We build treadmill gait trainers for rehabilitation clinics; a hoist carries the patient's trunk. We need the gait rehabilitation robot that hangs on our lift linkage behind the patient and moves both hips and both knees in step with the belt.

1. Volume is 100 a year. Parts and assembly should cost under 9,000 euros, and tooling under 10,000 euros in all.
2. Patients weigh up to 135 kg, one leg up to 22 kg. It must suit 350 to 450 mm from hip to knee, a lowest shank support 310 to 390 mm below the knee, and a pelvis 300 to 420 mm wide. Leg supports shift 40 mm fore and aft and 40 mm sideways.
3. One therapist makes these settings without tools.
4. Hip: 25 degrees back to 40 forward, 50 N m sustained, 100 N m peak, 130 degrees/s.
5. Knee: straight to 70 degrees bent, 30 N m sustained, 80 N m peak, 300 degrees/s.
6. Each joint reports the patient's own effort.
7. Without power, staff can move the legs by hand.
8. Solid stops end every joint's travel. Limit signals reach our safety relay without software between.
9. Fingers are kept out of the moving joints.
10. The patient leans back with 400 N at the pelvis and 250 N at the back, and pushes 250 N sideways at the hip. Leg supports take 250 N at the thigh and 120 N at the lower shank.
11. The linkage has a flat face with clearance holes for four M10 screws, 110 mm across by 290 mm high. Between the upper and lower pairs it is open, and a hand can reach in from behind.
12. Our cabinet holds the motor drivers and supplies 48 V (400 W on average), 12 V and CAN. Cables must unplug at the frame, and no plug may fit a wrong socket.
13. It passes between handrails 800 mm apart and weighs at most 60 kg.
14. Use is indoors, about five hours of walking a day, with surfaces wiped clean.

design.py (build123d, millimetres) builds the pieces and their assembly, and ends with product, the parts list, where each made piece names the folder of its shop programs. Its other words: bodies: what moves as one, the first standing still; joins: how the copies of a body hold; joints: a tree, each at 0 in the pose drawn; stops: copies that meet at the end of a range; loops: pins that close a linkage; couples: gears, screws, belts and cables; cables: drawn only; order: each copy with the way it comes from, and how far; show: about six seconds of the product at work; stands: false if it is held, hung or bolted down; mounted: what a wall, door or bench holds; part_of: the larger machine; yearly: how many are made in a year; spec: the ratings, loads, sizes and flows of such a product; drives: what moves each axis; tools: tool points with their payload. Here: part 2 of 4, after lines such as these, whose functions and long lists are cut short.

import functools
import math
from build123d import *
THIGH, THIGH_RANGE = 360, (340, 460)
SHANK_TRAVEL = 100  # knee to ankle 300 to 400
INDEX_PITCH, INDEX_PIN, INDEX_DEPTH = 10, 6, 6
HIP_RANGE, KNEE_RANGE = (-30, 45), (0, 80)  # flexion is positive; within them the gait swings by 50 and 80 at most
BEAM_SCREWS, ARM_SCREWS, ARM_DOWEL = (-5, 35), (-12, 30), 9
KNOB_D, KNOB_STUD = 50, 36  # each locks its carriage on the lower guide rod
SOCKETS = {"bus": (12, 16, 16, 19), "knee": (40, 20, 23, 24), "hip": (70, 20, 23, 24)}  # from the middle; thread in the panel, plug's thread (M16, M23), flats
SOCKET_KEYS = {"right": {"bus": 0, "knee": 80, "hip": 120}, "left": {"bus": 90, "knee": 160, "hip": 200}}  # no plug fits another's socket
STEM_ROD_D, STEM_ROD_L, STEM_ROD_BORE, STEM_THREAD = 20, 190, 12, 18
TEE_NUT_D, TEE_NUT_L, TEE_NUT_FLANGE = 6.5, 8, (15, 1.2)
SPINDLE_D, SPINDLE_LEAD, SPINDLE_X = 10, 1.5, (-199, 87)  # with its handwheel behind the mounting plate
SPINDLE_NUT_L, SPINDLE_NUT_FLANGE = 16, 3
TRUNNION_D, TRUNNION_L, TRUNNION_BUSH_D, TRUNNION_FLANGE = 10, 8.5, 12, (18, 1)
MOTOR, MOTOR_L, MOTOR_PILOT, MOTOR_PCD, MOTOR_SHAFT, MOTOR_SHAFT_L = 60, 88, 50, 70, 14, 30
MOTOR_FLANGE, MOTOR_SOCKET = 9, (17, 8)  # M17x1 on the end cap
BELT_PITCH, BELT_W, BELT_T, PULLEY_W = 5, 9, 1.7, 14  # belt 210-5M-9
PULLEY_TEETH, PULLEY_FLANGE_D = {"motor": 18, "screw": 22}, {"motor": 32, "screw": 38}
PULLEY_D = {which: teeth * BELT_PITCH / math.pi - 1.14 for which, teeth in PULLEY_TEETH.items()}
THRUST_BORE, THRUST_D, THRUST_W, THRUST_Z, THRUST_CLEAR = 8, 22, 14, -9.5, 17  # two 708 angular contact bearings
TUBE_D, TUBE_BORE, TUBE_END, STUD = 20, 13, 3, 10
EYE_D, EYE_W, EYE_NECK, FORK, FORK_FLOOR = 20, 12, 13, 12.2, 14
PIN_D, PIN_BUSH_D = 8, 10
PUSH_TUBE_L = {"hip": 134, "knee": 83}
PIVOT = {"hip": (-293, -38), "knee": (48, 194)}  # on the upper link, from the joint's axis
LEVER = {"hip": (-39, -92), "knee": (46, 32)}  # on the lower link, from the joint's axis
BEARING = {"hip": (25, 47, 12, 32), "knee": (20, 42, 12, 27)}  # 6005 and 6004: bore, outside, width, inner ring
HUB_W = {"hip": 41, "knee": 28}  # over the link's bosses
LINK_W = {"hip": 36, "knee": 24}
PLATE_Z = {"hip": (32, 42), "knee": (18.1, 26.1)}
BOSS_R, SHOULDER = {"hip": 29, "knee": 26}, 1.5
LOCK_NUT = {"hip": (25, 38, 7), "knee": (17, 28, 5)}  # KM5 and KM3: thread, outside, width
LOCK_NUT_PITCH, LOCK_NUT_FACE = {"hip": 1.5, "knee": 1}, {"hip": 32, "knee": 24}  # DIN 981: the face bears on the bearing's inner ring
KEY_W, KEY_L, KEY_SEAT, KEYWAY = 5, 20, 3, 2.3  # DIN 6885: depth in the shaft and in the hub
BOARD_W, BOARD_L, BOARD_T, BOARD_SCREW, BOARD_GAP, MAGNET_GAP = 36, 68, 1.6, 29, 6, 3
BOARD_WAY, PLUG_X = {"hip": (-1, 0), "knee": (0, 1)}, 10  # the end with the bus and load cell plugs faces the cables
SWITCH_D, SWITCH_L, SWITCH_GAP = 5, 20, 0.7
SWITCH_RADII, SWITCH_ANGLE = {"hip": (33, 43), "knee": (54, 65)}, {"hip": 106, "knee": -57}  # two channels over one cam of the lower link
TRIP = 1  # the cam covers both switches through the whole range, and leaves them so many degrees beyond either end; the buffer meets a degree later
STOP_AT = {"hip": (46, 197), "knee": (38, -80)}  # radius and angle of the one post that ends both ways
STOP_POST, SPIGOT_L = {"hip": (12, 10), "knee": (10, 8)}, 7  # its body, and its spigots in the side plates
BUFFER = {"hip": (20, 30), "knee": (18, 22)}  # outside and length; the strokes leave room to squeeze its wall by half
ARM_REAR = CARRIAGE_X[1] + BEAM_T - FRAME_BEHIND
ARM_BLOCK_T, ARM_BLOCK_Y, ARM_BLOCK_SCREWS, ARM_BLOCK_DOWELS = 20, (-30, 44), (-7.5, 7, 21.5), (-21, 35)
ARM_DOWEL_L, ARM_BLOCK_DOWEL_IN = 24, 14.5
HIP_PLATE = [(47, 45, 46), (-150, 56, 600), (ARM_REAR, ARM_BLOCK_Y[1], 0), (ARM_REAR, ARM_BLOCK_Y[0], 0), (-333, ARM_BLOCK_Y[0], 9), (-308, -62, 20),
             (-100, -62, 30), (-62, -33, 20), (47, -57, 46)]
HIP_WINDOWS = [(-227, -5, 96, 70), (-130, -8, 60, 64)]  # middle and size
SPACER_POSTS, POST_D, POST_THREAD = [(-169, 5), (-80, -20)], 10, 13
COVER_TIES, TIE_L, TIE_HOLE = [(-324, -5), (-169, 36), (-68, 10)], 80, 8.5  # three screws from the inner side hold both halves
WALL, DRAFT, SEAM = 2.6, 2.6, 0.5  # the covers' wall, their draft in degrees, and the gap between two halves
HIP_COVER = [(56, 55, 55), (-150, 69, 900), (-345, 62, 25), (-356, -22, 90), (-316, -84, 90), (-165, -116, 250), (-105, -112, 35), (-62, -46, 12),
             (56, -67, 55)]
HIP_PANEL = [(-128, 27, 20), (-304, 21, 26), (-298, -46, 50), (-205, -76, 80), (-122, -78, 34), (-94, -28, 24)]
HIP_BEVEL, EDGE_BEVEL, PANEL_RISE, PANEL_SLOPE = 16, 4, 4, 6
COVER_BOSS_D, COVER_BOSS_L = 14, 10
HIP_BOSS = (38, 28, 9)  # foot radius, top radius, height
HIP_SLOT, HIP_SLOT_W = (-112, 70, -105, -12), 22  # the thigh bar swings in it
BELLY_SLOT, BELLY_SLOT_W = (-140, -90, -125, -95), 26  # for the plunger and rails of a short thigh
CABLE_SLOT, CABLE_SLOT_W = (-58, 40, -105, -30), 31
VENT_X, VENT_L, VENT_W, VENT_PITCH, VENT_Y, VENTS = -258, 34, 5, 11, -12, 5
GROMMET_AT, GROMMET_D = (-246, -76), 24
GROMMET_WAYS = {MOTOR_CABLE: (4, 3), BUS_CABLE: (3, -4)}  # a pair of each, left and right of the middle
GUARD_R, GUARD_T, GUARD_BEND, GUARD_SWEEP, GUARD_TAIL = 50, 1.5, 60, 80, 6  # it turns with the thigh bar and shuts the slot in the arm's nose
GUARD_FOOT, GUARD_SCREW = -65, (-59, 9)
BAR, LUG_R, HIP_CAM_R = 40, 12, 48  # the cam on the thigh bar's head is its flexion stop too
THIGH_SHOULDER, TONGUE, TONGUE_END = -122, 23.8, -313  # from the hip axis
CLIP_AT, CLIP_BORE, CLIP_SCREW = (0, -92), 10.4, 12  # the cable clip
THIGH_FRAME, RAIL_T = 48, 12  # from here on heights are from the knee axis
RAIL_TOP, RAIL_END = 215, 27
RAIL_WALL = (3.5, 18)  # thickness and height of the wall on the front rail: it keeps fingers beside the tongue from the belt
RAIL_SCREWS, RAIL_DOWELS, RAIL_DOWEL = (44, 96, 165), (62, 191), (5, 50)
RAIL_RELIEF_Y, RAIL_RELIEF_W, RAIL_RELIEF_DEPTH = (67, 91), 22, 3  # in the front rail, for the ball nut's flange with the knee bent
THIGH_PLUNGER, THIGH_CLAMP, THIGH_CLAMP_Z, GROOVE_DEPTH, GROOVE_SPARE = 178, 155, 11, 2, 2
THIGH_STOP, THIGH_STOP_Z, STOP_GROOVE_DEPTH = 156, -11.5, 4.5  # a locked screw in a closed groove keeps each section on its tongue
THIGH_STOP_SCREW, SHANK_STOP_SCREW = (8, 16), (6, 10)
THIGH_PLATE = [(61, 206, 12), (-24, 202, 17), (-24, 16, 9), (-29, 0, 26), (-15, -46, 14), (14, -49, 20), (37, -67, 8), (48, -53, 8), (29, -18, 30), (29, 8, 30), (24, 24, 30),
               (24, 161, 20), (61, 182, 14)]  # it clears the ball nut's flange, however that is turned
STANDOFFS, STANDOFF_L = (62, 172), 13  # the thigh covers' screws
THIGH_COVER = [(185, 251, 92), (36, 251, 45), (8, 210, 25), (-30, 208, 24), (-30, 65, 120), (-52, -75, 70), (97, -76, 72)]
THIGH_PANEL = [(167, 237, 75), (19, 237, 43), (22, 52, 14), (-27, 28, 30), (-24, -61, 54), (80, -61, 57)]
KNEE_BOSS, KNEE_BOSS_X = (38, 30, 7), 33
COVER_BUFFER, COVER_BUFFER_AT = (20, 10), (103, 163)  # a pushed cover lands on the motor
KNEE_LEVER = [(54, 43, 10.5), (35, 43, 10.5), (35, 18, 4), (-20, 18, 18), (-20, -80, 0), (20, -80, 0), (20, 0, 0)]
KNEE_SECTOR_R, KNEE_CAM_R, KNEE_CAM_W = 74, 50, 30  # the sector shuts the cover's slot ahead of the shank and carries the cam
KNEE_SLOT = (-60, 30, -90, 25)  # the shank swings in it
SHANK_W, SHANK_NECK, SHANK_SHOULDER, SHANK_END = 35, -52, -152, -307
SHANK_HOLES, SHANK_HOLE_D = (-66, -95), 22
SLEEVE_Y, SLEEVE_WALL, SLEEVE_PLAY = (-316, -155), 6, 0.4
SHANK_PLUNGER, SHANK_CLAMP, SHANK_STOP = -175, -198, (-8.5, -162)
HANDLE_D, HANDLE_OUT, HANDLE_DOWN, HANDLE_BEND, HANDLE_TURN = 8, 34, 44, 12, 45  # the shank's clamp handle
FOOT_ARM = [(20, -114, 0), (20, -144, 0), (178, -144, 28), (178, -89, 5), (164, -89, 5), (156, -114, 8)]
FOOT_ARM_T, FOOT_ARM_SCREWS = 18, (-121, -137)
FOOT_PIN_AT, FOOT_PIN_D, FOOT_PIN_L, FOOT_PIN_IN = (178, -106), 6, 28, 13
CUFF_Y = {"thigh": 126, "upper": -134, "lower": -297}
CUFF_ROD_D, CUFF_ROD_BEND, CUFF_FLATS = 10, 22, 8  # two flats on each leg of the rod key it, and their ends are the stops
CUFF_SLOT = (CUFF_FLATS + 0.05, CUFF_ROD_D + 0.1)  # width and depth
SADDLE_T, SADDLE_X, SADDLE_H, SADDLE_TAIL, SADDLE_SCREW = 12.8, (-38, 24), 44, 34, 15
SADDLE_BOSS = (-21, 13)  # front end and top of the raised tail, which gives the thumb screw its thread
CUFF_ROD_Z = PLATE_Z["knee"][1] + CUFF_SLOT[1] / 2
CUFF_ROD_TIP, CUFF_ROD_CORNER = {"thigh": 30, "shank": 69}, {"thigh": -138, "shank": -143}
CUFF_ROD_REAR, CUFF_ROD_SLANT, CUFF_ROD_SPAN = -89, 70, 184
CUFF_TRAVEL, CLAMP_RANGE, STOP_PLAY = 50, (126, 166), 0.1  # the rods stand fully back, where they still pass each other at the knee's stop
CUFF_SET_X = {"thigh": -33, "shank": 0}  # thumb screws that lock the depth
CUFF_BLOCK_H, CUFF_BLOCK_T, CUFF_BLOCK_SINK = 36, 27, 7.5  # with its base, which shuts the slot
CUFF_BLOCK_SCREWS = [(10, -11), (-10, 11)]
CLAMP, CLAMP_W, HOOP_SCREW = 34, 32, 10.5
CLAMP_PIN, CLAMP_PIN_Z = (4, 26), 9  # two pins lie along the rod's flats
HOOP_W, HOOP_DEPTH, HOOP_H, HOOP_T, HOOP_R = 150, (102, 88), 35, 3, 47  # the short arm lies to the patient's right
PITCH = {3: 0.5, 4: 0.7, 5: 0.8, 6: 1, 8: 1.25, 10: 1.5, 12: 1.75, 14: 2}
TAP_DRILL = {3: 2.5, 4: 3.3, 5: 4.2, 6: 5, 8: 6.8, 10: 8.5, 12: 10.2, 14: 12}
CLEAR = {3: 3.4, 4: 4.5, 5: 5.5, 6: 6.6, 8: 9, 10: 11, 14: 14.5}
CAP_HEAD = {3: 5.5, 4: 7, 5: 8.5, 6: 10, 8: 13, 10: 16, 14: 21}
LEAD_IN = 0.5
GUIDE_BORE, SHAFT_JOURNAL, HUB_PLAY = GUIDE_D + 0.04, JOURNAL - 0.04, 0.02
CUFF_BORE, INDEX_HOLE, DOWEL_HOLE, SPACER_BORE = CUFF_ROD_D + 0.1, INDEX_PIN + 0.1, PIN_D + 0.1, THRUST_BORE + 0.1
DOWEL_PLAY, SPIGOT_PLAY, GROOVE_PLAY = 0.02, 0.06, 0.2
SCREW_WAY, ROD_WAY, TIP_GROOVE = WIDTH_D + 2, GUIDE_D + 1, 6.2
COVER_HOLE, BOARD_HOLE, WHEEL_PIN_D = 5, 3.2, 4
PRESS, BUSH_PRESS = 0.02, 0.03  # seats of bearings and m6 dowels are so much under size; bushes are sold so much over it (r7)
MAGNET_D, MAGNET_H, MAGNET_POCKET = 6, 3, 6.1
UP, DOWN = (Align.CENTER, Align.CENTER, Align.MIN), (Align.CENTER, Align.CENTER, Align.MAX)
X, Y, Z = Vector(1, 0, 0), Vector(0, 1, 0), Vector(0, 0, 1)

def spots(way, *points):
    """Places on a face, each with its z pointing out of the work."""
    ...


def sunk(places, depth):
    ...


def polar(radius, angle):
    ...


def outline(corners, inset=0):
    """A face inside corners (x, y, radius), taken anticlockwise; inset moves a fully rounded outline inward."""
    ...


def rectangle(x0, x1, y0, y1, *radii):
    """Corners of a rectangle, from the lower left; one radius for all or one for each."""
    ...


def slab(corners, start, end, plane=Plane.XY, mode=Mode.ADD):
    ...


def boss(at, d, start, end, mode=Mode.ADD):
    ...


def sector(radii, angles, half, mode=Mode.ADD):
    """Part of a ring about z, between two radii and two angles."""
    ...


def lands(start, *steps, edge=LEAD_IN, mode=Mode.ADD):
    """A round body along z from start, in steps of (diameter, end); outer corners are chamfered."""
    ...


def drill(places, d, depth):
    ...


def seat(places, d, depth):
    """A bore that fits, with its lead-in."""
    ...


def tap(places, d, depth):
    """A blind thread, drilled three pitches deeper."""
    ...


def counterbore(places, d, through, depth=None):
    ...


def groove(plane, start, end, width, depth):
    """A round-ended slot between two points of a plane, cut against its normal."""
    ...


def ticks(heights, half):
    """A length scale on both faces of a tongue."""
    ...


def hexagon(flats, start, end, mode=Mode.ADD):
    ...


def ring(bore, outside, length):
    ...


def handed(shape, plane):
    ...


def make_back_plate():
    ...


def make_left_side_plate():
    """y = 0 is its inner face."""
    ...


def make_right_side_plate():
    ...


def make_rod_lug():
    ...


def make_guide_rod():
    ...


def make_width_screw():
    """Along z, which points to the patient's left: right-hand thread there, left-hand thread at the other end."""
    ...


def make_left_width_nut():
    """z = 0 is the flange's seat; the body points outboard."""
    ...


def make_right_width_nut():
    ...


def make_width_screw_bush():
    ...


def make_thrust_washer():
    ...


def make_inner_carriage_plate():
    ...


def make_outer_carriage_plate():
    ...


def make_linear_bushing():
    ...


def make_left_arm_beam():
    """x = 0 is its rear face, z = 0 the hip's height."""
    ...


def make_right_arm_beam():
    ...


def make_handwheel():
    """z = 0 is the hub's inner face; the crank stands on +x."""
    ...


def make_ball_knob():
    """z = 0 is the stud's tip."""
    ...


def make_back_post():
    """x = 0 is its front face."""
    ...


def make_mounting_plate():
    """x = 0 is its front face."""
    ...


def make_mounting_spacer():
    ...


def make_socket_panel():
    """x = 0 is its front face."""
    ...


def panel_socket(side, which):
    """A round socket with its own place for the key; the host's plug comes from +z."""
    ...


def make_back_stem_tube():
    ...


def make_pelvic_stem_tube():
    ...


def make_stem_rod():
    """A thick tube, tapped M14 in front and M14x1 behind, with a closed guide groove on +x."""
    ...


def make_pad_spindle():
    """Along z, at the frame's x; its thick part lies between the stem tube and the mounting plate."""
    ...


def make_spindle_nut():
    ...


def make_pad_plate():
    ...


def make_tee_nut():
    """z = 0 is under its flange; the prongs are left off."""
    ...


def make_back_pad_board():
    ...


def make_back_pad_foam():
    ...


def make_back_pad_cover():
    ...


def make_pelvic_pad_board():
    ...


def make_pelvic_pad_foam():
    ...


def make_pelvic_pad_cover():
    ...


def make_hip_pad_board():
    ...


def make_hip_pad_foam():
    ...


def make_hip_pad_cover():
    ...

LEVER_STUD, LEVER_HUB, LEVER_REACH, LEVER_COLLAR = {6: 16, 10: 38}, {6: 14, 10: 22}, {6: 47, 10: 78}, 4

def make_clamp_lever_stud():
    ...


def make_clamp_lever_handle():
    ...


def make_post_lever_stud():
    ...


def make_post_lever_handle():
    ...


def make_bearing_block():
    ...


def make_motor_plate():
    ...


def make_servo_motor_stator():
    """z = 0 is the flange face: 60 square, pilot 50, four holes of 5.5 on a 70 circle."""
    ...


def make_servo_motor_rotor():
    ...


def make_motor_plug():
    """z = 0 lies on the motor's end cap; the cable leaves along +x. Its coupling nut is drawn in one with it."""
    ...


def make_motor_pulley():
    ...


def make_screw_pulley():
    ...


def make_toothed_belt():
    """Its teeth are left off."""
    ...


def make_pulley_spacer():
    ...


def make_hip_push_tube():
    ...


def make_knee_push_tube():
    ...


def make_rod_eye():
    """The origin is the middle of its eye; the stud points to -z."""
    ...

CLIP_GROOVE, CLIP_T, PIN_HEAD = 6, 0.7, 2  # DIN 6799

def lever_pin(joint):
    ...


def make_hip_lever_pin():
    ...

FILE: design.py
def make_knee_lever_pin():
    return lever_pin("knee")


# ================================================================ what both joints have
BOARD_HOLES = {joint: [(s * BOARD_SCREW * a, s * BOARD_SCREW * b) for s in (-1, 1)] for joint, (a, b) in BOARD_WAY.items()}
TRUNNION_Z = PLATE_Z["knee"][0]
SWITCHES = {joint: [polar(radius, SWITCH_ANGLE[joint]) for radius in radii] for joint, radii in SWITCH_RADII.items()}
SWITCH_TIP = {"hip": LINK_W["hip"] / 2 + SWITCH_GAP, "knee": KNEE_CAM_W / 2 + SWITCH_GAP}
HIP_CAM = (SWITCH_ANGLE["hip"] - HIP_RANGE[1] - TRIP, SWITCH_ANGLE["hip"] - HIP_RANGE[0] + TRIP)  # angles on the thigh bar
KNEE_SWING = (KNEE_RANGE[0] - TRIP, KNEE_RANGE[1] + TRIP)
KNEE_CAM, KNEE_STOP_SLOT = (tuple(angle + end for end in KNEE_SWING) for angle in (SWITCH_ANGLE["knee"], STOP_AT["knee"][1]))  # angles on the shank bar


def joint_features(joint):
    """Bearing boss and seat, bores for trunnion and stop post, and the threads for board and switches in a side plate that lies on +z."""
    (_, outside, *_), (inner, outer), floor = BEARING[joint], PLATE_Z[joint], HUB_W[joint] / 2
    boss((0, 0), 2 * BOSS_R[joint], floor - SHOULDER, inner)
    seat(spots(Z, (0, 0, outer)), outside - PRESS, outer - floor)
    drill(spots(Z, (0, 0, outer)), outside - 6, outer)
    seat(spots(-Z, (*PIVOT[joint], TRUNNION_Z)), TRUNNION_BUSH_D, outer - TRUNNION_Z)
    seat(spots(-Z, (*polar(*STOP_AT[joint]), inner)), STOP_POST[joint][1], outer - inner)
    drill(spots(Z, *[(a, b, outer) for a, b in SWITCHES[joint]]), SWITCH_D, outer - inner)  # M5x0.5
    tap(spots(Z, *[(a, b, outer) for a, b in BOARD_HOLES[joint]]), 3, 5.2)


def hub_features(joint):
    """Bosses, bore and keyway of a link's hub."""
    (bore, _, _, inner_ring), half = BEARING[joint], HUB_W[joint] / 2
    boss((0, 0), inner_ring, -half, half)
    for s in (-1, 1):
        seat(spots(Z * s, (0, 0, s * half)), bore + HUB_PLAY, half)
    slab(rectangle(0, bore / 2 + KEYWAY, -(KEY_W + HUB_PLAY) / 2, (KEY_W + HUB_PLAY) / 2), -half, half, mode=Mode.SUBTRACT)


def joint_shaft(joint):
    """Its head, with the encoder's magnet, lies on +z; the steel is not magnetic, so it leaves the field to the sensor."""
    (bore, _, width, inner_ring), (thread, _, nut), pitch = BEARING[joint], LOCK_NUT[joint], LOCK_NUT_PITCH[joint]
    half, top = HUB_W[joint] / 2 + width, PLATE_Z[joint][1] + BOARD_GAP - MAGNET_GAP
    with BuildPart() as part:
        lands(-half - nut - 1, (thread, -half - 1), (thread - 1.6 * pitch, -half - 1 + 2 * pitch), (bore, half), (inner_ring, top))
        drill(spots(Z, (0, 0, top)), MAGNET_POCKET, MAGNET_H)
        groove(Plane.YZ.offset(bore / 2), (0, (KEY_W - KEY_L) / 2), (0, (KEY_L - KEY_W) / 2), KEY_W, KEY_SEAT)
    return part.part


def make_hip_shaft():
    return joint_shaft("hip")


def make_knee_shaft():
    return joint_shaft("knee")


def make_shaft_key():
    """It turns the shaft and its magnet with the link, and holds it while the nut is tightened. z = 0 is its underside."""
    with BuildPart() as part:
        with BuildSketch():
            SlotOverall(KEY_L, KEY_W)
        extrude(amount=KEY_W)
    return part.part


def stop_post(joint):
    """It is shut in between the side plates."""
    (body, spigot), half = STOP_POST[joint], PLATE_Z[joint][0]
    with BuildPart() as part:
        lands(-half - SPIGOT_L, (spigot - SPIGOT_PLAY, 0.1 - half), (body, half - 0.1), (spigot - SPIGOT_PLAY, half + SPIGOT_L), edge=0.3)
    return part.part


def make_hip_stop_post():
    return stop_post("hip")


def make_knee_stop_post():
    return stop_post("knee")


def make_hip_buffer():
    return ring(STOP_POST["hip"][0], *BUFFER["hip"])


def make_knee_buffer():
    return ring(STOP_POST["knee"][0], *BUFFER["knee"])


def lock_nut(joint):
    thread, outside, width = LOCK_NUT[joint]
    with BuildPart() as part:
        lands(0, (LOCK_NUT_FACE[joint], 1), (outside, width))
        boss((0, 0), thread, 0, width, Mode.SUBTRACT)
        with PolarLocations(outside / 2, 4):
            Box(4, 4, width, align=UP, mode=Mode.SUBTRACT)
    return part.part


def make_hip_lock_nut():
    return lock_nut("hip")


def make_knee_lock_nut():
    return lock_nut("knee")


def make_hip_bearing_inner():
    bore, _, width, inner_ring = BEARING["hip"]
    return ring(bore, inner_ring, width)


def make_hip_bearing_outer():
    _, outside, width, inner_ring = BEARING["hip"]
    return ring(inner_ring + 0.04, outside, width)


def make_knee_bearing_inner():
    bore, _, width, inner_ring = BEARING["knee"]
    return ring(bore, inner_ring, width)


def make_knee_bearing_outer():
    _, outside, width, inner_ring = BEARING["knee"]
    return ring(inner_ring + 0.04, outside, width)


BOARD_CORNER = 5


def make_joint_board():
    """Magnetic angle sensor, load cell amplifier and switch plugs; its parts, on +z, face the shaft."""
    with BuildPart() as part:
        slab(rectangle(-BOARD_W / 2, BOARD_W / 2, -BOARD_L / 2, BOARD_L / 2, BOARD_CORNER), 0, BOARD_T)
        drill(spots(Z, *[(0, s * BOARD_SCREW, BOARD_T) for s in (-1, 1)]), BOARD_HOLE, BOARD_T)
    return part.part


def make_board_spacer():
    return ring(BOARD_HOLE, 6, BOARD_GAP)


def make_limit_switch():
    with BuildPart() as part:
        lands(0, (SWITCH_D, SWITCH_L), edge=0.3)
    return part.part


def make_encoder_magnet():
    """Magnetised across its diameter."""
    with BuildPart() as part:
        lands(0, (MAGNET_D, MAGNET_H), edge=0.2)
    return part.part


# ================================================================ hip arm
ARM_BLOCK_HOLES, ARM_BLOCK_PINS = ([(ARM_REAR + ARM_BLOCK_T / 2, y) for y in heights] for heights in (ARM_BLOCK_SCREWS, ARM_BLOCK_DOWELS))


def make_right_hip_plate():
    """The plate on the right of each hip arm; it serves as outer plate on one leg and as inner plate on the other."""
    inner, outer = PLATE_Z["hip"]
    with BuildPart() as part:
        slab(HIP_PLATE, inner, outer)
        boss(PIVOT["hip"], 20, TRUNNION_Z, inner)
        for x, y, length, height in HIP_WINDOWS:
            slab(rectangle(x - length / 2, x + length / 2, y - height / 2, y + height / 2, 14), inner, outer, mode=Mode.SUBTRACT)
        joint_features("hip")
        counterbore(spots(Z, *[(a, b, outer) for a, b in SPACER_POSTS]), 5, outer - inner)
        counterbore(spots(Z, *[(a, b, outer) for a, b in ARM_BLOCK_HOLES]), 6, outer - inner)
        seat(spots(-Z, *[(a, b, inner) for a, b in ARM_BLOCK_PINS]), PIN_D + DOWEL_PLAY, outer - inner)
        seat(spots(Z, *[(a, b, outer) for a, b in COVER_TIES]), TIE_HOLE, outer - inner)
    return part.part


def make_left_hip_plate():
    return handed(make_right_hip_plate(), Plane.XY)


def make_arm_block():
    """It joins the two hip plates to the arm beam; x = 0 is its rear face."""
    half = PLATE_Z["hip"][0]
    with BuildPart() as part:
        slab(rectangle(0, ARM_BLOCK_T, *ARM_BLOCK_Y), -half, half)
        drill(spots(-X, *[(0, y, 0) for y in ARM_SCREWS]), 10, ARM_BLOCK_T)
        seat(spots(-X, (0, ARM_DOWEL, 0)), DOWEL_HOLE, ARM_BLOCK_T)
        for s in (-1, 1):
            tap(spots(Z * s, *[(ARM_BLOCK_T / 2, y, s * half) for y in ARM_BLOCK_SCREWS]), 6, 15)
            seat(spots(Z * s, *[(ARM_BLOCK_T / 2, y, s * half) for y in ARM_BLOCK_DOWELS]), PIN_D - PRESS, ARM_BLOCK_DOWEL_IN + 2)
    return part.part


def make_arm_post():
    half = PLATE_Z["hip"][0]
    with BuildPart() as part:
        lands(-half, (POST_D, half))
        tap(spots(Z, (0, 0, half)) + spots(-Z, (0, 0, -half)), 5, POST_THREAD)
    return part.part


def drafted(corners, levels):
    """A body through an outline at levels of (height, inset)."""
    return Solid.make_loft([Pos(0, 0, z) * outline(corners, inset).outer_wire() for z, inset in levels], ruled=True)


def cover_form(corners, depth, bevel, skin, rim, panel=None, dome=None, dome_x=0):
    """The outside of a cover half on +z, or with skin = WALL its inside; depth is to the inside of its face."""
    slope, face, mitre = math.tan(math.radians(DRAFT)), depth + WALL - skin, skin * math.tan(math.pi / 8)
    knee = depth + WALL - bevel - mitre
    with BuildPart() as part:
        add(drafted(corners, [(rim, skin + rim * slope), (knee, skin + knee * slope), (face, skin + knee * slope + face - knee)]))
        if panel:
            run, shift = PANEL_SLOPE / PANEL_RISE, skin * 0.3
            add(drafted(panel, [(face - 0.5, shift - 0.5 * run), (face + PANEL_RISE, shift + PANEL_SLOPE)]))
        if dome:
            foot, top, height = dome
            base = face + PANEL_RISE * bool(dome_x)
            with Locations((dome_x, 0, base - 0.5)):
                Cone(foot - mitre + 0.5, top - mitre, height + 0.5, align=UP)
    return part.part


def hip_cover_form(kind, skin, rim=SEAM / 2):
    if kind == "outer":
        return cover_form(HIP_COVER, PLATE_Z["hip"][1] + COVER_BOSS_L, HIP_BEVEL, skin, rim, HIP_PANEL, HIP_BOSS)
    return cover_form(HIP_COVER, PLATE_Z["hip"][1], EDGE_BEVEL, skin, rim)


def hip_cover_notches(kind):
    """Cut-outs that are open to the seam: (x0, x1, y0, y1, depth)."""
    rear = (ARM_REAR - 10, ARM_REAR + 32, ARM_BLOCK_Y[0] - 8, ARM_BLOCK_Y[1] + 3, PLATE_Z["hip"][1] + (1 if kind == "outer" else 0))
    return [rear, (*HIP_SLOT, HIP_SLOT_W), (*BELLY_SLOT, BELLY_SLOT_W), (*CABLE_SLOT, CABLE_SLOT_W)]


def hip_cover(kind):
    with BuildPart() as part:
        add(hip_cover_form(kind, 0))
        add(hip_cover_form(kind, WALL, -1), mode=Mode.SUBTRACT)
        for *box, depth in hip_cover_notches(kind):
            slab(rectangle(*box), -1, depth, mode=Mode.SUBTRACT)
        if kind == "inner":
            face = PLATE_Z["hip"][1] + WALL
            drill(spots(Z, *[(a, b, face) for a, b in COVER_TIES]), COVER_HOLE, WALL)
            drill(spots(Z, (*GROMMET_AT, face)), GROMMET_D, WALL)
            for k in range(VENTS):
                y = VENT_Y + (k - (VENTS - 1) / 2) * VENT_PITCH
                groove(Plane.XY.offset(face), (VENT_X - (VENT_L - VENT_W) / 2, y), (VENT_X + (VENT_L - VENT_W) / 2, y), VENT_W, WALL)
    return part.part


def make_right_outer_hip_cover():
    return hip_cover("outer")


def make_left_outer_hip_cover():
    return handed(hip_cover("outer"), Plane.XY)


def make_left_inner_hip_cover():
    return hip_cover("inner")


def make_right_inner_hip_cover():
    return handed(hip_cover("inner"), Plane.XY)


COVER_BOSS_END, TIE_STUD = COVER_BOSS_L + 2 * PLATE_Z["hip"][1] - TIE_L, 8


def make_cover_boss():
    """Its spigot places the outer cover on the plate."""
    with BuildPart() as part:
        lands(0, (COVER_BOSS_D, COVER_BOSS_L), (TIE_HOLE - 0.5, COVER_BOSS_END))
        boss((0, 0), 4, 0, COVER_BOSS_END, Mode.SUBTRACT)
    return part.part


def standoff(length, stud):
    with BuildPart() as part:
        hexagon(7, 0, length)
        lands(-stud, (4, 0), edge=0.3)
        drill(spots(Z, (0, 0, length)), 4, 8)
    return part.part


def make_cover_tie():
    return standoff(TIE_L, TIE_STUD)


def make_grommet():
    """It grips each cable; the slits that let them in are left off."""
    with BuildPart() as part:
        lands(-2, (GROMMET_D + 1.6, 0), (GROMMET_D, WALL), (GROMMET_D + 6, WALL + 5), edge=0)
        for d, (x, y) in GROMMET_WAYS.items():
            drill(spots(Z, (-x, y, WALL + 5), (x, y, WALL + 5)), d, WALL + 7)
    return part.part


# ================================================================ thigh
THIGH_SLIDE = tuple(length - THIGH for length in THIGH_RANGE)
THIGH_LENGTHS = range(THIGH_RANGE[0], THIGH_RANGE[1] + 1, INDEX_PITCH)
THIGH_TICKS = [RAIL_TOP - length for length in THIGH_LENGTHS]  # read at the rails' top
GUARD_HOLES = spots(X, *[(BAR / 2, GUARD_SCREW[0], s * GUARD_SCREW[1]) for s in (-1, 1)])


def make_thigh_bar():
    """The origin is the hip axis. The lug takes the hip's rod eye; the tongue slides between the thigh rails."""
    half, (px, py), bar, tongue = LINK_W["hip"] / 2, LEVER["hip"], BAR / 2, TONGUE / 2
    with BuildPart() as part:
        slab([(bar, 14, 10), (*polar(26, HIP_CAM[0]), 6.5), (*polar(HIP_CAM_R - 6, HIP_CAM[0]), 0), (*polar(HIP_CAM_R - 6, HIP_CAM[1]), 0), (-bar, -bar * math.tan(math.radians(HIP_CAM[1])), 6.5),
              (-bar, py + LUG_R, 6.5), (px - LUG_R, py + LUG_R, LUG_R - 0.5), (px - LUG_R, py - 7, LUG_R), (-bar, py - 25, 3), (-bar, THIGH_SHOULDER, 0),
              (-tongue, THIGH_SHOULDER, 3), (-tongue, TONGUE_END, 2), (tongue, TONGUE_END, 2), (tongue, THIGH_SHOULDER, 3), (bar, THIGH_SHOULDER, 0)], -half, half)
        sector((bar, HIP_CAM_R), HIP_CAM, half)
        hub_features("hip")
        seat(spots(Z, (px, py, half)) + spots(-Z, (px, py, -half)), PIN_D, half)
        slab(rectangle(px - LUG_R - 1, px + EYE_NECK, py - 30, py + 30), -FORK / 2, FORK / 2, mode=Mode.SUBTRACT)
        drill(spots(-X, *[(-tongue, THIGH_PLUNGER - length, 0) for length in THIGH_LENGTHS]), INDEX_HOLE, INDEX_DEPTH + 1)
        rear, (short, long) = Plane((-tongue, 0, 0), x_dir=Y, z_dir=-X), THIGH_RANGE
        groove(rear, (THIGH_CLAMP - short + GROOVE_SPARE, -THIGH_CLAMP_Z), (THIGH_CLAMP - long - GROOVE_SPARE, -THIGH_CLAMP_Z), TIP_GROOVE, GROOVE_DEPTH)
        groove(rear, (THIGH_STOP - short, -THIGH_STOP_Z), (THIGH_STOP - long, -THIGH_STOP_Z), THIGH_STOP_SCREW[0] + GROOVE_PLAY, STOP_GROOVE_DEPTH)
        ticks(THIGH_TICKS, half)
        tap(spots(-Z, (CLIP_AT[0] + CLIP_SCREW, CLIP_AT[1], -half)), 4, 8)
        tap(GUARD_HOLES, 4, 8)
    return part.part


def make_finger_guard():
    """A strip: its foot lies on the thigh bar's front, its arc is centred on the hip axis."""
    bend, sweep, half = math.radians(GUARD_BEND), math.radians(GUARD_SWEEP), LINK_W["hip"] / 2

    def face(x, radius, knee):
        apex, end = (Vector(math.cos(turn - bend), math.sin(turn - bend)) for turn in (sweep / 2, sweep))
        corner, tip = apex * (radius / math.cos(sweep / 2)), end * radius + Z.cross(end) * GUARD_TAIL
        return [(x, GUARD_FOOT, 0), (x, (x * math.cos(bend) - radius) / math.sin(bend), knee), (corner.X, corner.Y, radius), (tip.X, tip.Y, 0)]

    with BuildPart() as part:
        slab(face(BAR / 2 + GUARD_T, GUARD_R, GUARD_T) + face(BAR / 2, GUARD_R - GUARD_T, 2 * GUARD_T)[::-1], -half, half)
        drill(sunk(GUARD_HOLES, -GUARD_T), CLEAR[4], GUARD_T)
    return part.part


def make_cable_clip():
    """z = 0 is the face that it is screwed to; the cables run along y."""
    r = CLIP_BORE / 2
    with BuildPart() as part:
        slab(rectangle(-r - 1, r + 1, 0, CLIP_BORE + 2, r + 0.9), -5, 5, Plane.XZ)
        slab(rectangle(0, CLIP_SCREW + 5, -5, 5, 0, 3, 3, 0), 0, 2)
        drill(spots(Y, (0, 5, r + 1)), CLIP_BORE, 10)
        drill(spots(Z, (CLIP_SCREW, 0, 2)), CLEAR[4], 2)
    return part.part


RAIL_X = (THIGH_FRAME - RAIL_T) / 2
RAIL_HOLES, RAIL_PINS = ([(s * RAIL_X, y) for s in (-1, 1) for y in heights] for heights in (RAIL_SCREWS, RAIL_DOWELS))
SADDLE_HOLES = [(a * SADDLE_SCREW, b * SADDLE_SCREW) for a in (-1, 1) for b in (-1, 1)]
PLUNGER_THREAD, PLUNGER_D, PLUNGER_L = 6, 16, 20


def make_right_thigh_plate():
    """The plate on the right of each thigh; the origin is the knee axis."""
    inner, outer = PLATE_Z["knee"]
    with BuildPart() as part:
        slab(THIGH_PLATE, inner, outer)
        joint_features("knee")
        drill(spots(Z, *[(a, b, outer) for a, b in RAIL_HOLES]), CLEAR[5], outer - inner)
        seat(spots(-Z, *[(a, b, inner) for a, b in RAIL_PINS]), RAIL_DOWEL[0] + DOWEL_PLAY, outer - inner)
        drill(spots(Z, *[(a, CUFF_Y["thigh"] + b, outer) for a, b in SADDLE_HOLES]), 5, outer - inner)
        drill(spots(Z, *[(0, y, outer) for y in STANDOFFS]), 4, outer - inner)
    return part.part


def make_left_thigh_plate():
    return handed(make_right_thigh_plate(), Plane.XY)


def thigh_rail(which):
    """Two dowels pass through it into both plates: they set the slide's width and bring the plates' bores into line."""
    half = PLATE_Z["knee"][0]
    with BuildPart() as part:
        slab(rectangle(RAIL_END, RAIL_TOP, -half, half), -RAIL_T / 2, RAIL_T / 2, Plane.YZ)
        seat(spots(Z, *[(0, y, half) for y in RAIL_DOWELS]), RAIL_DOWEL[0] - PRESS, 2 * half)
        for s in (-1, 1):
            drill(spots(Z * s, *[(0, y, s * half) for y in RAIL_SCREWS]), 5, 14)
        drill(spots(Z, *[(0, y, half) for y in RAIL_SCREWS]), TAP_DRILL[5], 2 * half)
        if which == "rear":
            drill(spots(-X, (-RAIL_T / 2, THIGH_PLUNGER, 0)), 12, RAIL_T)  # M12x1
            drill(spots(-X, (-RAIL_T / 2, THIGH_PLUNGER, 0)), PLUNGER_D + 1, RAIL_T - PLUNGER_THREAD)
            drill(spots(-X, (-RAIL_T / 2, THIGH_CLAMP, THIGH_CLAMP_Z)), 6, RAIL_T)
            drill(spots(-X, (-RAIL_T / 2, THIGH_STOP, THIGH_STOP_Z)), THIGH_STOP_SCREW[0], RAIL_T)
        else:
            slab(rectangle(RAIL_TOP, RAIL_TOP + RAIL_WALL[1], -half, half), RAIL_T / 2 - RAIL_WALL[0], RAIL_T / 2, Plane.YZ)
            slab(rectangle(*RAIL_RELIEF_Y, -RAIL_RELIEF_W / 2, RAIL_RELIEF_W / 2, 4), RAIL_T / 2 - RAIL_RELIEF_DEPTH, RAIL_T / 2, Plane.YZ, Mode.SUBTRACT)
    return part.part


def make_front_thigh_rail():
    return thigh_rail("front")


def make_rear_thigh_rail():
    return thigh_rail("rear")


def make_cover_buffer():
    d, height = COVER_BUFFER
    with BuildPart() as part:
        Cone(0.42 * d, d / 2, height, align=DOWN)
    return part.part


def make_index_plunger_body():
    """z = 0 is the seat under its body."""
    with BuildPart() as part:
        lands(-PLUNGER_THREAD + 0.2, (12, 0), (PLUNGER_D, PLUNGER_L))
        boss((0, 0), INDEX_PIN + 0.04, -PLUNGER_THREAD, PLUNGER_L, Mode.SUBTRACT)
    return part.part


def make_index_plunger_pin():
    with BuildPart() as part:
        lands(-PLUNGER_THREAD - INDEX_DEPTH, (INDEX_PIN, PLUNGER_L), (9, PLUNGER_L + 7), (18, PLUNGER_L + 13), edge=0.8)
    return part.part


THUMB_STUD = {"length": 25, "depth": 12, "width": 16}  # by what each screw locks


def thumb_screw(what):
    """z = 0 is its tip."""
    stud = THUMB_STUD[what]
    with BuildPart() as part:
        lands(0, (6, stud), (12, stud + 10), (24, stud + 15))
    return part.part


def make_thumb_screw():
    return thumb_screw("length")


def make_cuff_depth_screw():
    return thumb_screw("depth")


def make_cuff_width_screw():
    return thumb_screw("width")


def thigh_cover_form(skin, rim=SEAM / 2):
    return cover_form(THIGH_COVER, PLATE_Z["knee"][1] + STANDOFF_L, EDGE_BEVEL, skin, rim, THIGH_PANEL, KNEE_BOSS, KNEE_BOSS_X)


def thigh_cover_notches():
    """Cut-outs that are open to the seam: (x0, x1, y0, y1, depth)."""
    half, face, cuff = LINK_W["hip"] / 2 + 1.2, PLATE_Z["knee"][1] + STANDOFF_L, CUFF_Y["thigh"]
    return [(-THIGH_FRAME / 2 - 1, THIGH_FRAME / 2 + 1, 187, 260, half),  # thigh bar, and the front rail's wall ahead of it
            (*KNEE_SLOT, half),  # shank
            (-45, -20, cuff, THIGH_PLUNGER + 11, half),  # plunger, thumb screw and stop screw
            (-45, SADDLE_BOSS[0] + 1, cuff - SADDLE_TAIL / 2 - 1, cuff + SADDLE_TAIL / 2 + 1, face + WALL + 1),  # cuff rod and its thumb screw, which the cover passes
            (-12, 10, 196, 260, face - 4)]  # cables


def make_right_thigh_cover():
    with BuildPart() as part:
        add(thigh_cover_form(0))
        add(thigh_cover_form(WALL, -1), mode=Mode.SUBTRACT)
        for *box, depth in thigh_cover_notches():
            slab(rectangle(*box), -1, depth, mode=Mode.SUBTRACT)
        drill(spots(Z, *[(0, y, PLATE_Z["knee"][1] + STANDOFF_L + WALL) for y in STANDOFFS]), COVER_HOLE, WALL)
    return part.part


def make_left_thigh_cover():
    return handed(make_right_thigh_cover(), Plane.XY)


def make_cover_standoff():
    return standoff(STANDOFF_L, 6)


# ================================================================ shank
SLEEVE_BORE = (BAR - 2 * SLEEVE_WALL, SHANK_W - 2 * SLEEVE_WALL)
SHANK_STEPS = range(0, SHANK_TRAVEL + 1, INDEX_PITCH)
SHANK_TICKS = [SLEEVE_Y[1] - k for k in SHANK_STEPS]  # read at the sleeve's top

def make_shank_bar():
    """The origin is the knee axis. The lever takes the knee's rod eye; the tongue slides in the sleeve."""
    bar, half, head = BAR / 2, SHANK_W / 2, LINK_W["knee"] / 2
    tongue, thin = ((size - SLEEVE_PLAY) / 2 for size in SLEEVE_BORE)
    px, py = LEVER["knee"]
    with BuildPart() as part:
        slab([*KNEE_LEVER, (*polar(KNEE_SECTOR_R, KNEE_CAM[1]), 0)], -head, head)
        sector((bar, KNEE_SECTOR_R), (-90, KNEE_CAM[1]), head)
        fillet(part.edges().filter_by(Axis.Z).sort_by_distance((bar, -KNEE_SECTOR_R, 0))[0], 3)
        sector((KNEE_CAM_R, KNEE_SECTOR_R), KNEE_CAM, KNEE_CAM_W / 2)
        slab(rectangle(-bar, bar, SHANK_SHOULDER, SHANK_NECK, LEAD_IN, LEAD_IN, 0, 0), -half, half)
        slab([(-bar, SHANK_SHOULDER + 1, 0), (-bar, SHANK_SHOULDER, LEAD_IN), (-tongue, SHANK_SHOULDER, 3), (-tongue, SHANK_END, 2), (tongue, SHANK_END, 2), (tongue, SHANK_SHOULDER, 3),
              (bar, SHANK_SHOULDER, LEAD_IN), (bar, SHANK_SHOULDER + 1, 0)], -thin, thin)
        hub_features("knee")
        with BuildSketch():  # the stop post runs in it
            SlotArc(CenterArc((0, 0), STOP_AT["knee"][0], KNEE_STOP_SLOT[0], KNEE_SWING[1] - KNEE_SWING[0], mode=Mode.PRIVATE), BUFFER["knee"][0] + 1)
        extrude(amount=head, both=True, mode=Mode.SUBTRACT)
        seat(spots(Z, (px, py, head)) + spots(-Z, (px, py, -head)), PIN_D, head)
        slab(rectangle(px - 20, KNEE_SECTOR_R, py - FORK_FLOOR, py + 20), -FORK / 2, FORK / 2, mode=Mode.SUBTRACT)
        drill(spots(Z, *[(0, y, half) for y in SHANK_HOLES]), SHANK_HOLE_D, SHANK_W)
        for s in (-1, 1):
            tap(spots(Z * s, *[(a, CUFF_Y["upper"] + s * b, s * half) for a, b in CUFF_BLOCK_SCREWS]), 5, 7)
        counterbore(spots(-X, *[(-bar, y, 0) for y in FOOT_ARM_SCREWS]), 6, BAR)
        drill(spots(Z, *[(0, SHANK_PLUNGER - k, thin) for k in SHANK_STEPS]), INDEX_HOLE, 2 * thin)
        groove(Plane((-tongue, 0, 0), x_dir=Y, z_dir=-X), (SHANK_CLAMP + GROOVE_SPARE, 0), (SHANK_CLAMP - SHANK_TRAVEL - GROOVE_SPARE, 0), HANDLE_D + GROOVE_PLAY, GROOVE_DEPTH)
        for s in (-1, 1):  # for the stop screw of either leg
            groove(Plane((*SHANK_STOP, s * thin), x_dir=-Y, z_dir=Z * s), (0, 0), (SHANK_TRAVEL, 0), SHANK_STOP_SCREW[0] + GROOVE_PLAY, STOP_GROOVE_DEPTH)
        ticks(SHANK_TICKS, thin)
    return part.part


def shank_sleeve(k):
    """Box section, extruded to order; plunger, stop screw and cuff block sit on its k side."""
    with BuildPart() as part:
        with BuildSketch(Plane.XZ.offset(-SLEEVE_Y[1])):
            RectangleRounded(BAR, SHANK_W, 2)
            Rectangle(*SLEEVE_BORE, mode=Mode.SUBTRACT)
        extrude(amount=SLEEVE_Y[1] - SLEEVE_Y[0])
        drill(spots(Z * k, (0, SHANK_PLUNGER, k * SHANK_W / 2)), 12, SLEEVE_WALL)  # M12x1
        drill(spots(Z * k, *[(a, CUFF_Y["lower"] + k * b, k * SHANK_W / 2) for a, b in CUFF_BLOCK_SCREWS]), 5, SLEEVE_WALL)
        drill(spots(Z * k, (*SHANK_STOP, k * SHANK_W / 2)), SHANK_STOP_SCREW[0], SLEEVE_WALL)
        drill(spots(-X, (-BAR / 2, SHANK_CLAMP, 0)), HANDLE_D, SLEEVE_WALL)
    return part.part


def make_right_shank_sleeve():
    return shank_sleeve(1)


def make_left_shank_sleeve():
    return shank_sleeve(-1)


def bent_rod(points, d, radius):
    with BuildPart() as part:
        with BuildLine() as path:
            FilletPolyline(*points, radius=radius)
        with BuildSketch(Plane(path.line @ 0, z_dir=path.line % 0)):
            Circle(d / 2)
        sweep(path=path.line)
        chamfer(part.faces().filter_by(GeomType.PLANE).edges(), LEAD_IN)
    return part.part


HANDLE_PATH, HANDLE_THREAD = [(0, 0, 0), (-HANDLE_OUT, 0, 0), (-HANDLE_OUT, -HANDLE_DOWN, 0)], 14


def make_shank_clamp_handle():
    """The origin is its tip."""
    return bent_rod(HANDLE_PATH, HANDLE_D, HANDLE_BEND)


def make_foot_lifter_arm():
    with BuildPart() as part:
        slab(FOOT_ARM, -FOOT_ARM_T / 2, FOOT_ARM_T / 2)
        seat(spots(X, (*FOOT_PIN_AT, 0)), FOOT_PIN_D - PRESS, FOOT_PIN_IN + 2)  # the foot strap hangs on this pin
        tap(spots(-X, *[(BAR / 2, y, 0) for y in FOOT_ARM_SCREWS]), 6, 14)
    return part.part


# ================================================================ cuffs: the origin lies on the rod's straight leg, +z is outboard
CUFF_ROD_PATH = {kind: [(tip, 0, 0), (CUFF_ROD_CORNER[kind], 0, 0), (CUFF_ROD_REAR, 0, -CUFF_ROD_SLANT), (CUFF_ROD_REAR, 0, -CUFF_ROD_SPAN)] for kind, tip in CUFF_ROD_TIP.items()}
CUFF_BLOCK_Z, CUFF_SLOT_Z = SHANK_W / 2 - CUFF_ROD_Z, -CUFF_SLOT[1] / 2
CUFF_FLAT = {kind: (rear - CUFF_TRAVEL - STOP_PLAY, front + STOP_PLAY) for kind, (rear, front) in {"thigh": SADDLE_X, "shank": (-BAR / 2, BAR / 2)}.items()}
CLAMP_PIN_Y = (CUFF_SLOT[0] + CLAMP_PIN[0]) / 2
CLAMP_PIN_REACH = round(math.sqrt((CLAMP_PIN[0] / 2) ** 2 - (CLAMP_PIN_Y - CUFF_ROD_D / 2) ** 2), 1) + STOP_PLAY  # from a pin's axis to the end of the flat that it meets
CLAMP_FLAT = (CLAMP_PIN_Z - CLAMP_RANGE[1] - CLAMP_PIN_REACH, CLAMP_PIN_Z - CLAMP_RANGE[0] + CLAMP_PIN_REACH)


def cuff_rod(kind):
    """The flats lie above and below, where the drive's force doesn't bend the rod."""
    with BuildPart() as part:
        add(bent_rod(CUFF_ROD_PATH[kind], CUFF_ROD_D, CUFF_ROD_BEND))
        for heights in ((-CUFF_ROD_D, -CUFF_FLATS / 2), (CUFF_FLATS / 2, CUFF_ROD_D)):
            slab(rectangle(*CUFF_FLAT[kind], *heights), -CUFF_ROD_D / 2, CUFF_ROD_D / 2, mode=Mode.SUBTRACT)
            slab(rectangle(CUFF_ROD_REAR - CUFF_ROD_D, CUFF_ROD_REAR + CUFF_ROD_D, *heights), *CLAMP_FLAT, mode=Mode.SUBTRACT)
    return part.part


def make_thigh_cuff_rod():
    return cuff_rod("thigh")


def make_shank_cuff_rod():
    return cuff_rod("shank")


def rod_slot(kind, rear, front, top):
    """The slot that straddles a rod's flats, and the thread of the thumb screw that locks its depth from outside."""
    slab(rectangle(rear, front, -CUFF_SLOT[0] / 2, CUFF_SLOT[0] / 2), CUFF_SLOT_Z, -CUFF_SLOT_Z, mode=Mode.SUBTRACT)
    drill(spots(Z, (CUFF_SET_X[kind], 0, top)), 6, top)


CUFF_BLOCK = rectangle(-BAR / 2, BAR / 2, -CUFF_BLOCK_H / 2, CUFF_BLOCK_H / 2, 3)


def make_cuff_block():
    top = CUFF_BLOCK_Z + CUFF_BLOCK_T
    with BuildPart() as part:
        slab(CUFF_BLOCK, CUFF_SLOT_Z, top)
        rod_slot("shank", -BAR / 2, BAR / 2, top)
        counterbore(spots(Z, *[(a, b, top) for a, b in CUFF_BLOCK_SCREWS]), 5, CUFF_BLOCK_T, CUFF_BLOCK_SINK)
    return part.part


def make_cuff_block_base():
    with BuildPart() as part:
        slab(CUFF_BLOCK, CUFF_BLOCK_Z, CUFF_SLOT_Z)
        drill(spots(Z, *[(a, b, CUFF_SLOT_Z) for a, b in CUFF_BLOCK_SCREWS]), CLEAR[5], CUFF_BLOCK_T)
    return part.part


def make_cuff_saddle():
    """It holds the thigh's cuff rod on the plate, under the cover; its tail, with the thumb screw, stands out behind."""
    (rear, front), half, tail, top = SADDLE_X, SADDLE_H / 2, SADDLE_TAIL / 2, CUFF_SLOT_Z + SADDLE_T
    side = [(rear, -tail, 2), (-23, -tail, 5.5), (-18, -half, 3), (front, -half, 3)]
    with BuildPart() as part:
        slab(side + [(x, -y, r) for x, y, r in reversed(side)], CUFF_SLOT_Z, top)
        slab(rectangle(rear, SADDLE_BOSS[0], -tail, tail, 2), top, SADDLE_BOSS[1])
        rod_slot("thigh", rear, front, SADDLE_BOSS[1])
        counterbore(spots(Z, *[(a, b, top) for a, b in SADDLE_HOLES]), 5, SADDLE_T)
    return part.part


def make_cuff_clamp():
    """The thigh's clamps stand without hoops: those are chosen for each patient."""
    with BuildPart() as part:
        slab(rectangle(-CLAMP / 2, CLAMP / 2, -CLAMP / 2, CLAMP / 2, 3), -CLAMP_W / 2, CLAMP_W / 2)
        seat(spots(Z, (0, 0, CLAMP_W / 2)), CUFF_BORE, CLAMP_W)
        drill(spots(-X, (-CLAMP / 2, 0, 0)), 6, CLAMP / 2)
        tap(spots(X, *[(CLAMP / 2, s * HOOP_SCREW, 0) for s in (-1, 1)]), 5, 11)
        seat(spots(X, *[(CLAMP / 2, s * CLAMP_PIN_Y, CLAMP_PIN_Z) for s in (-1, 1)]), CLAMP_PIN[0] - PRESS, CLAMP)
    return part.part


HOOP_CORNER = 8


def make_cuff_hoop():
    """z = 0 is the face on the clamp, the arms point to +z, y is its height."""
    half, outer, (long, short) = HOOP_W / 2, HOOP_R + HOOP_T, HOOP_DEPTH
    with BuildPart() as part:
        slab([(-half, long, 0), (-half, 0, outer), (half, 0, outer), (half, short, 0), (half - HOOP_T, short, 0), (half - HOOP_T, HOOP_T, HOOP_R),
              (HOOP_T - half, HOOP_T, HOOP_R), (HOOP_T - half, long, 0)], -HOOP_H / 2, HOOP_H / 2, Plane.XZ)
        fillet(part.edges().filter_by(Axis.X).filter_by_position(Axis.Z, short, long), HOOP_CORNER)
        drill(spots(Z, *[(0, s * HOOP_SCREW, HOOP_T) for s in (-1, 1)]), CLEAR[5], HOOP_T)
    return part.part


# ================================================================ standard parts
def screw(standard, d, length):
    """The origin is the middle of the face that bears on the work, or of the top of a set or countersunk screw; the shank points to -z."""
    with BuildPart() as part:
        if standard == "ISO4026":
            lands(-length, (d, 0), edge=d / 10)
            hexagon(d / 2, -d / 2, 0, Mode.SUBTRACT)
        elif standard == "ISO10642":
            lands(-length, (d, -0.62 * d), edge=0)
            Cone(d / 2, 1.12 * d, 0.62 * d, align=DOWN)
            hexagon(0.62 * d, -0.4 * d, 0, Mode.SUBTRACT)
        elif standard == "ISO7380":
            lands(-length, (d, 0), edge=0)
            dome = outline([(0, 0, 0), (0.95 * d, 0, 0), (0.95 * d, 0.1 * d, 0), (0.7 * d, 0.55 * d, 0.55 * d), (0, 0.55 * d, 0)])
            revolve(Plane.XZ * dome, Axis.Z)
            hexagon(0.6 * d, 0.2 * d, d, Mode.SUBTRACT)
        else:
            lands(-length, (d, 0), edge=0)
            lands(0, (CAP_HEAD[d], d), edge=0)
            chamfer(part.edges().group_by(Axis.Z)[0] + part.edges().group_by(Axis.Z)[-1], d / 10 if d < 6 else 0.6)
            hexagon(0.78 * d, 0.45 * d, d, Mode.SUBTRACT)
    return part.part


def dowel(d, length):
    with BuildPart() as part:
        lands(0, (d, length), edge=d / 10)
    return part.part


def nylon_nut(d, flats, metal, height):
    with BuildPart() as part:
        hexagon(flats, 0, metal)
        with Locations((0, 0, metal)):
            Cone(0.47 * flats, 0.4 * flats, height - metal, align=UP)
        boss((0, 0), d, 0, height, Mode.SUBTRACT)
    return part.part


def make_screw_lock_nut():
    return nylon_nut(6, 10, 5.2, 7)


def make_motor_nut():
    return nylon_nut(5, 8, 4.7, 6.2)


def make_guide_lock_nut():
    with BuildPart() as part:
        hexagon(10, 0, 3)
        boss((0, 0), 6, 0, 3, Mode.SUBTRACT)
    return part.part


def make_pin_clip():
    with BuildPart() as part:
        add(ring(CLIP_GROOVE, 12, CLIP_T))
        slab(rectangle(0, 7, -2.6, 2.6), 0, CLIP_T, mode=Mode.SUBTRACT)
    return part.part


def make_post_washer():
    return ring(10.5, 20, 2)


# ================================================================ pieces: how each is made or bought
ALUMINIUM, STRONG_ALUMINIUM, STAINLESS, BRONZE = "aluminium 6061-T6", "aluminium 7075-T6", "stainless steel 304", "phosphor bronze"
BRIGHT, COVER_PAINT = "polished aluminium", "#cfd0d2 paint"
makers, pieces = {}, {}


def thread(male, d, start, end, pitch=None):
    return {"male": male, "d": d, "pitch": pitch or PITCH[d], "from": list(start), "to": list(end)}


def made(name, maker, material, finish, **more):
    makers[name] = maker
    pieces[name] = {"folder": name.lower().replace(" ", "_"), "material": material, "finish": finish, **more}


def bought(name, maker, sold_as, **more):
    makers[name] = maker
    pieces[name] = {"bought": sold_as, **more}


for name, maker in {
    "Back plate": make_back_plate, "Left side plate": make_left_side_plate, "Right side plate": make_right_side_plate, "Rod lug": make_rod_lug,
    "Inner carriage plate": make_inner_carriage_plate, "Outer carriage plate": make_outer_carriage_plate, "Left arm beam": make_left_arm_beam,
    "Right arm beam": make_right_arm_beam, "Back post": make_back_post, "Mounting spacer": make_mounting_spacer, "Socket panel": make_socket_panel,
    "Back stem tube": make_back_stem_tube, "Pelvic stem tube": make_pelvic_stem_tube, "Pad plate": make_pad_plate, "Motor plate": make_motor_plate,
    "Right hip plate": make_right_hip_plate, "Left hip plate": make_left_hip_plate, "Arm block": make_arm_block, "Right thigh plate": make_right_thigh_plate,
    "Left thigh plate": make_left_thigh_plate, "Front thigh rail": make_front_thigh_rail, "Rear thigh rail": make_rear_thigh_rail,
    "Foot lifter arm": make_foot_lifter_arm, "Cuff block": make_cuff_block, "Cuff block base": make_cuff_block_base, "Cuff clamp": make_cuff_clamp,
}.items():
    made(name, maker, ALUMINIUM, BRIGHT)
made("Mounting plate", make_mounting_plate, "mild steel S235", "white paint")
made("Guide rod", make_guide_rod, "hardened shaft steel", "chrome")
made("Width screw", make_width_screw, "stainless steel 303", "stainless steel")
made("Left width nut", make_left_width_nut, BRONZE, "nickel")
made("Right width nut", make_right_width_nut, BRONZE, "nickel")
made("Stem rod", make_stem_rod, STAINLESS, "chrome", threads=[thread(False, 14, (0, 0, 0), (0, 0, STEM_THREAD), 1)])
made("Pad spindle", make_pad_spindle, "stainless steel 303", "stainless steel", threads=[thread(True, SPINDLE_D, (0, 0, -23), (0, 0, SPINDLE_X[1]))])
made("Spindle nut", make_spindle_nut, BRONZE, "bronze",
     threads=[thread(True, 14, (0, 0, 2), (0, 0, SPINDLE_NUT_L), 1), thread(False, SPINDLE_D, (0, 0, -SPINDLE_NUT_FLANGE), (0, 0, SPINDLE_NUT_L))])
for kind, (board, foam, cover) in {"Back": (make_back_pad_board, make_back_pad_foam, make_back_pad_cover), "Pelvic": (make_pelvic_pad_board, make_pelvic_pad_foam, make_pelvic_pad_cover),
                                   "Hip": (make_hip_pad_board, make_hip_pad_foam, make_hip_pad_cover)}.items():
    made(f"{kind} pad board", board, "plywood", "black paint")
    made(f"{kind} pad foam", foam, "foam", "dark grey foam")
    made(f"{kind} pad cover", cover, "leather", "#121212 leather")  # wipe-clean vinyl leather
made("Bearing block", make_bearing_block, "steel C45", "blackened steel")
made("Pulley spacer", make_pulley_spacer, "stainless steel 303", "stainless steel")
for kind, maker in (("hip", make_hip_push_tube), ("knee", make_knee_push_tube)):
    made(f"{kind.title()} push tube", maker, STRONG_ALUMINIUM, "aluminium", threads=[thread(True, 8, (0, 0, PUSH_TUBE_L[kind] + 2), (0, 0, PUSH_TUBE_L[kind] + STUD))])
made("Rod eye", make_rod_eye, "alloy steel 42CrMo4", "blackened steel", threads=[thread(True, 8, (0, 0, -EYE_NECK - 2), (0, 0, -EYE_NECK - STUD))])
for name, maker in {"Hip lever pin": make_hip_lever_pin, "Knee lever pin": make_knee_lever_pin, "Arm post": make_arm_post, "Hip stop post": make_hip_stop_post,
                    "Knee stop post": make_knee_stop_post}.items():
    made(name, maker, "alloy steel 42CrMo4", "nickel")  # bar that is sold quenched and tempered
made("Hip shaft", make_hip_shaft, "stainless steel 303", "stainless steel")
made("Knee shaft", make_knee_shaft, "stainless steel 303", "stainless steel")
made("Finger guard", make_finger_guard, "aluminium 5052-H32", COVER_PAINT)
made("Joint board", make_joint_board, "FR4", "green")
for name, maker in {"Right outer hip cover": make_right_outer_hip_cover, "Left outer hip cover": make_left_outer_hip_cover, "Right inner hip cover": make_right_inner_hip_cover,
                    "Left inner hip cover": make_left_inner_hip_cover, "Right thigh cover": make_right_thigh_cover, "Left thigh cover": make_left_thigh_cover}.items():
    made(name, maker, "ABS", COVER_PAINT)
made("Cover boss", make_cover_boss, "ABS", "light grey plastic")
made("Thigh bar", make_thigh_bar, STRONG_ALUMINIUM, BRIGHT)
made("Shank bar", make_shank_bar, STRONG_ALUMINIUM, BRIGHT)
for name, maker in (("Right shank sleeve", make_right_shank_sleeve), ("Left shank sleeve", make_left_shank_sleeve)):
    made(name, maker, ALUMINIUM, BRIGHT, threads=[thread(False, HANDLE_D, (-BAR / 2, SHANK_CLAMP, 0), (SLEEVE_WALL - BAR / 2, SHANK_CLAMP, 0))])
made("Shank clamp handle", make_shank_clamp_handle, STAINLESS, "chrome", threads=[thread(True, HANDLE_D, (0, 0, 0), (-HANDLE_THREAD, 0, 0))])
made("Thigh cuff rod", make_thigh_cuff_rod, "stainless steel 420", "chrome")
made("Shank cuff rod", make_shank_cuff_rod, "stainless steel 420", "chrome")
made("Cuff saddle", make_cuff_saddle, STRONG_ALUMINIUM, BRIGHT)
made("Cuff hoop", make_cuff_hoop, STAINLESS, "stainless steel")

STEEL_PART, BLACK_PART = dict(material="steel", finish="steel"), dict(material="PA6-GF30", finish="black plastic")
bought("Width screw bush", make_width_screw_bush, "flanged bronze bush 12 x 16 x 15", material="sintered bronze", finish="bronze", grams=17)
bought("Thrust washer", make_thrust_washer, "oil-filled bronze thrust washer 12 x 24 x 1.5", material="sintered bronze", finish="bronze", grams=4)
bought("Linear bushing", make_linear_bushing, "flanged plain linear bushing 16 x 28 x 37, PTFE-lined, 12 kN static", material="aluminium", finish="polished aluminium", grams=58)
bought("Handwheel", make_handwheel, "two-spoke handwheel 90 with crank handle, bore 12", grams=160, **BLACK_PART)
bought("Ball knob", make_ball_knob, "ball knob 50 with brass-tipped stud M8 x 36", grams=105, threads=[thread(True, 8, (0, 0, 0), (0, 0, -KNOB_STUD))], **BLACK_PART)
for name, d, stud_maker, handle_maker, grams in (("Clamp lever", 6, make_clamp_lever_stud, make_clamp_lever_handle, (10, 28)), ("Post lever", 10, make_post_lever_stud, make_post_lever_handle, (45, 85))):
    unit = f"adjustable clamp lever M{d} x {LEVER_STUD[d]}, with a sprung ratchet handle"
    bought(f"{name} stud", stud_maker, unit, material="steel", finish="blackened steel", grams=grams[0], threads=[thread(True, d, (0, 0, 0), (0, 0, LEVER_STUD[d]))])
    bought(f"{name} handle", handle_maker, unit, material="zinc", finish="black paint", grams=grams[1])
bought("Tee nut", make_tee_nut, "pronged tee nut M5 x 8", material="steel", finish="zinc steel", grams=3, threads=[thread(False, 5, (0, 0, -TEE_NUT_L), (0, 0, TEE_NUT_FLANGE[1]))])
bought("Post washer", make_post_washer, "ISO7089 M10")
for side, keys in SOCKET_KEYS.items():
    for which, key in keys.items():
        kind, grams = ("signal panel socket M16, 8 poles, 60 V 5 A", 30) if which == "bus" else ("hybrid servo panel socket M23, 4 poles of 30 A and 8 signal poles", 70)
        bought(f"{side.title()} {which} socket", functools.partial(panel_socket, side, which), f"{kind}, keyed at {key} degrees, with backshell and cable gland", material="brass",
               finish="nickel", grams=grams, threads=[thread(True, SOCKETS[which][1], (0, 0, 0), (0, 0, -7), 1)])
SERVO = "AC servo motor, 60 flange, 48 V 200 W, 0.64 Nm rated, 1.9 Nm peak, 5000 rpm, with 17-bit encoder and thermal switch"
bought("Servo motor stator", make_servo_motor_stator, SERVO, material="aluminium", finish="black paint", grams=760,
       threads=[thread(True, MOTOR_SOCKET[0], (0, 0, MOTOR_L), (0, 0, MOTOR_L + MOTOR_SOCKET[1]), 1)])
bought("Servo motor rotor", make_servo_motor_rotor, SERVO, grams=240, **STEEL_PART)
bought("Motor plug", make_motor_plug, "keyed angled hybrid servo plug M17, 4 poles of 20 A and 6 signal poles", material="zinc", finish="nickel", grams=35,
       threads=[thread(False, MOTOR_SOCKET[0], (0, 0, 0), (0, 0, MOTOR_SOCKET[1] + 0.5), 1)])
for which, maker, bore, flanges, grams in (("motor", make_motor_pulley, MOTOR_SHAFT, "one flange", 16), ("screw", make_screw_pulley, THRUST_BORE, "two flanges", 30)):
    bought(f"{which.title()} pulley", maker, f"toothed pulley HTD 5M, {PULLEY_TEETH[which]} teeth, {flanges}, bore {bore}", material="aluminium", finish="aluminium", grams=grams,
           threads=[thread(False, 4, (PULLEY_D[which] / 2, 0, PULLEY_W / 2), (bore / 2, 0, PULLEY_W / 2))])
bought("Toothed belt", make_toothed_belt, "toothed belt HTD 210-5M-9, 5 mm pitch", material="rubber", finish="black rubber", grams=8)
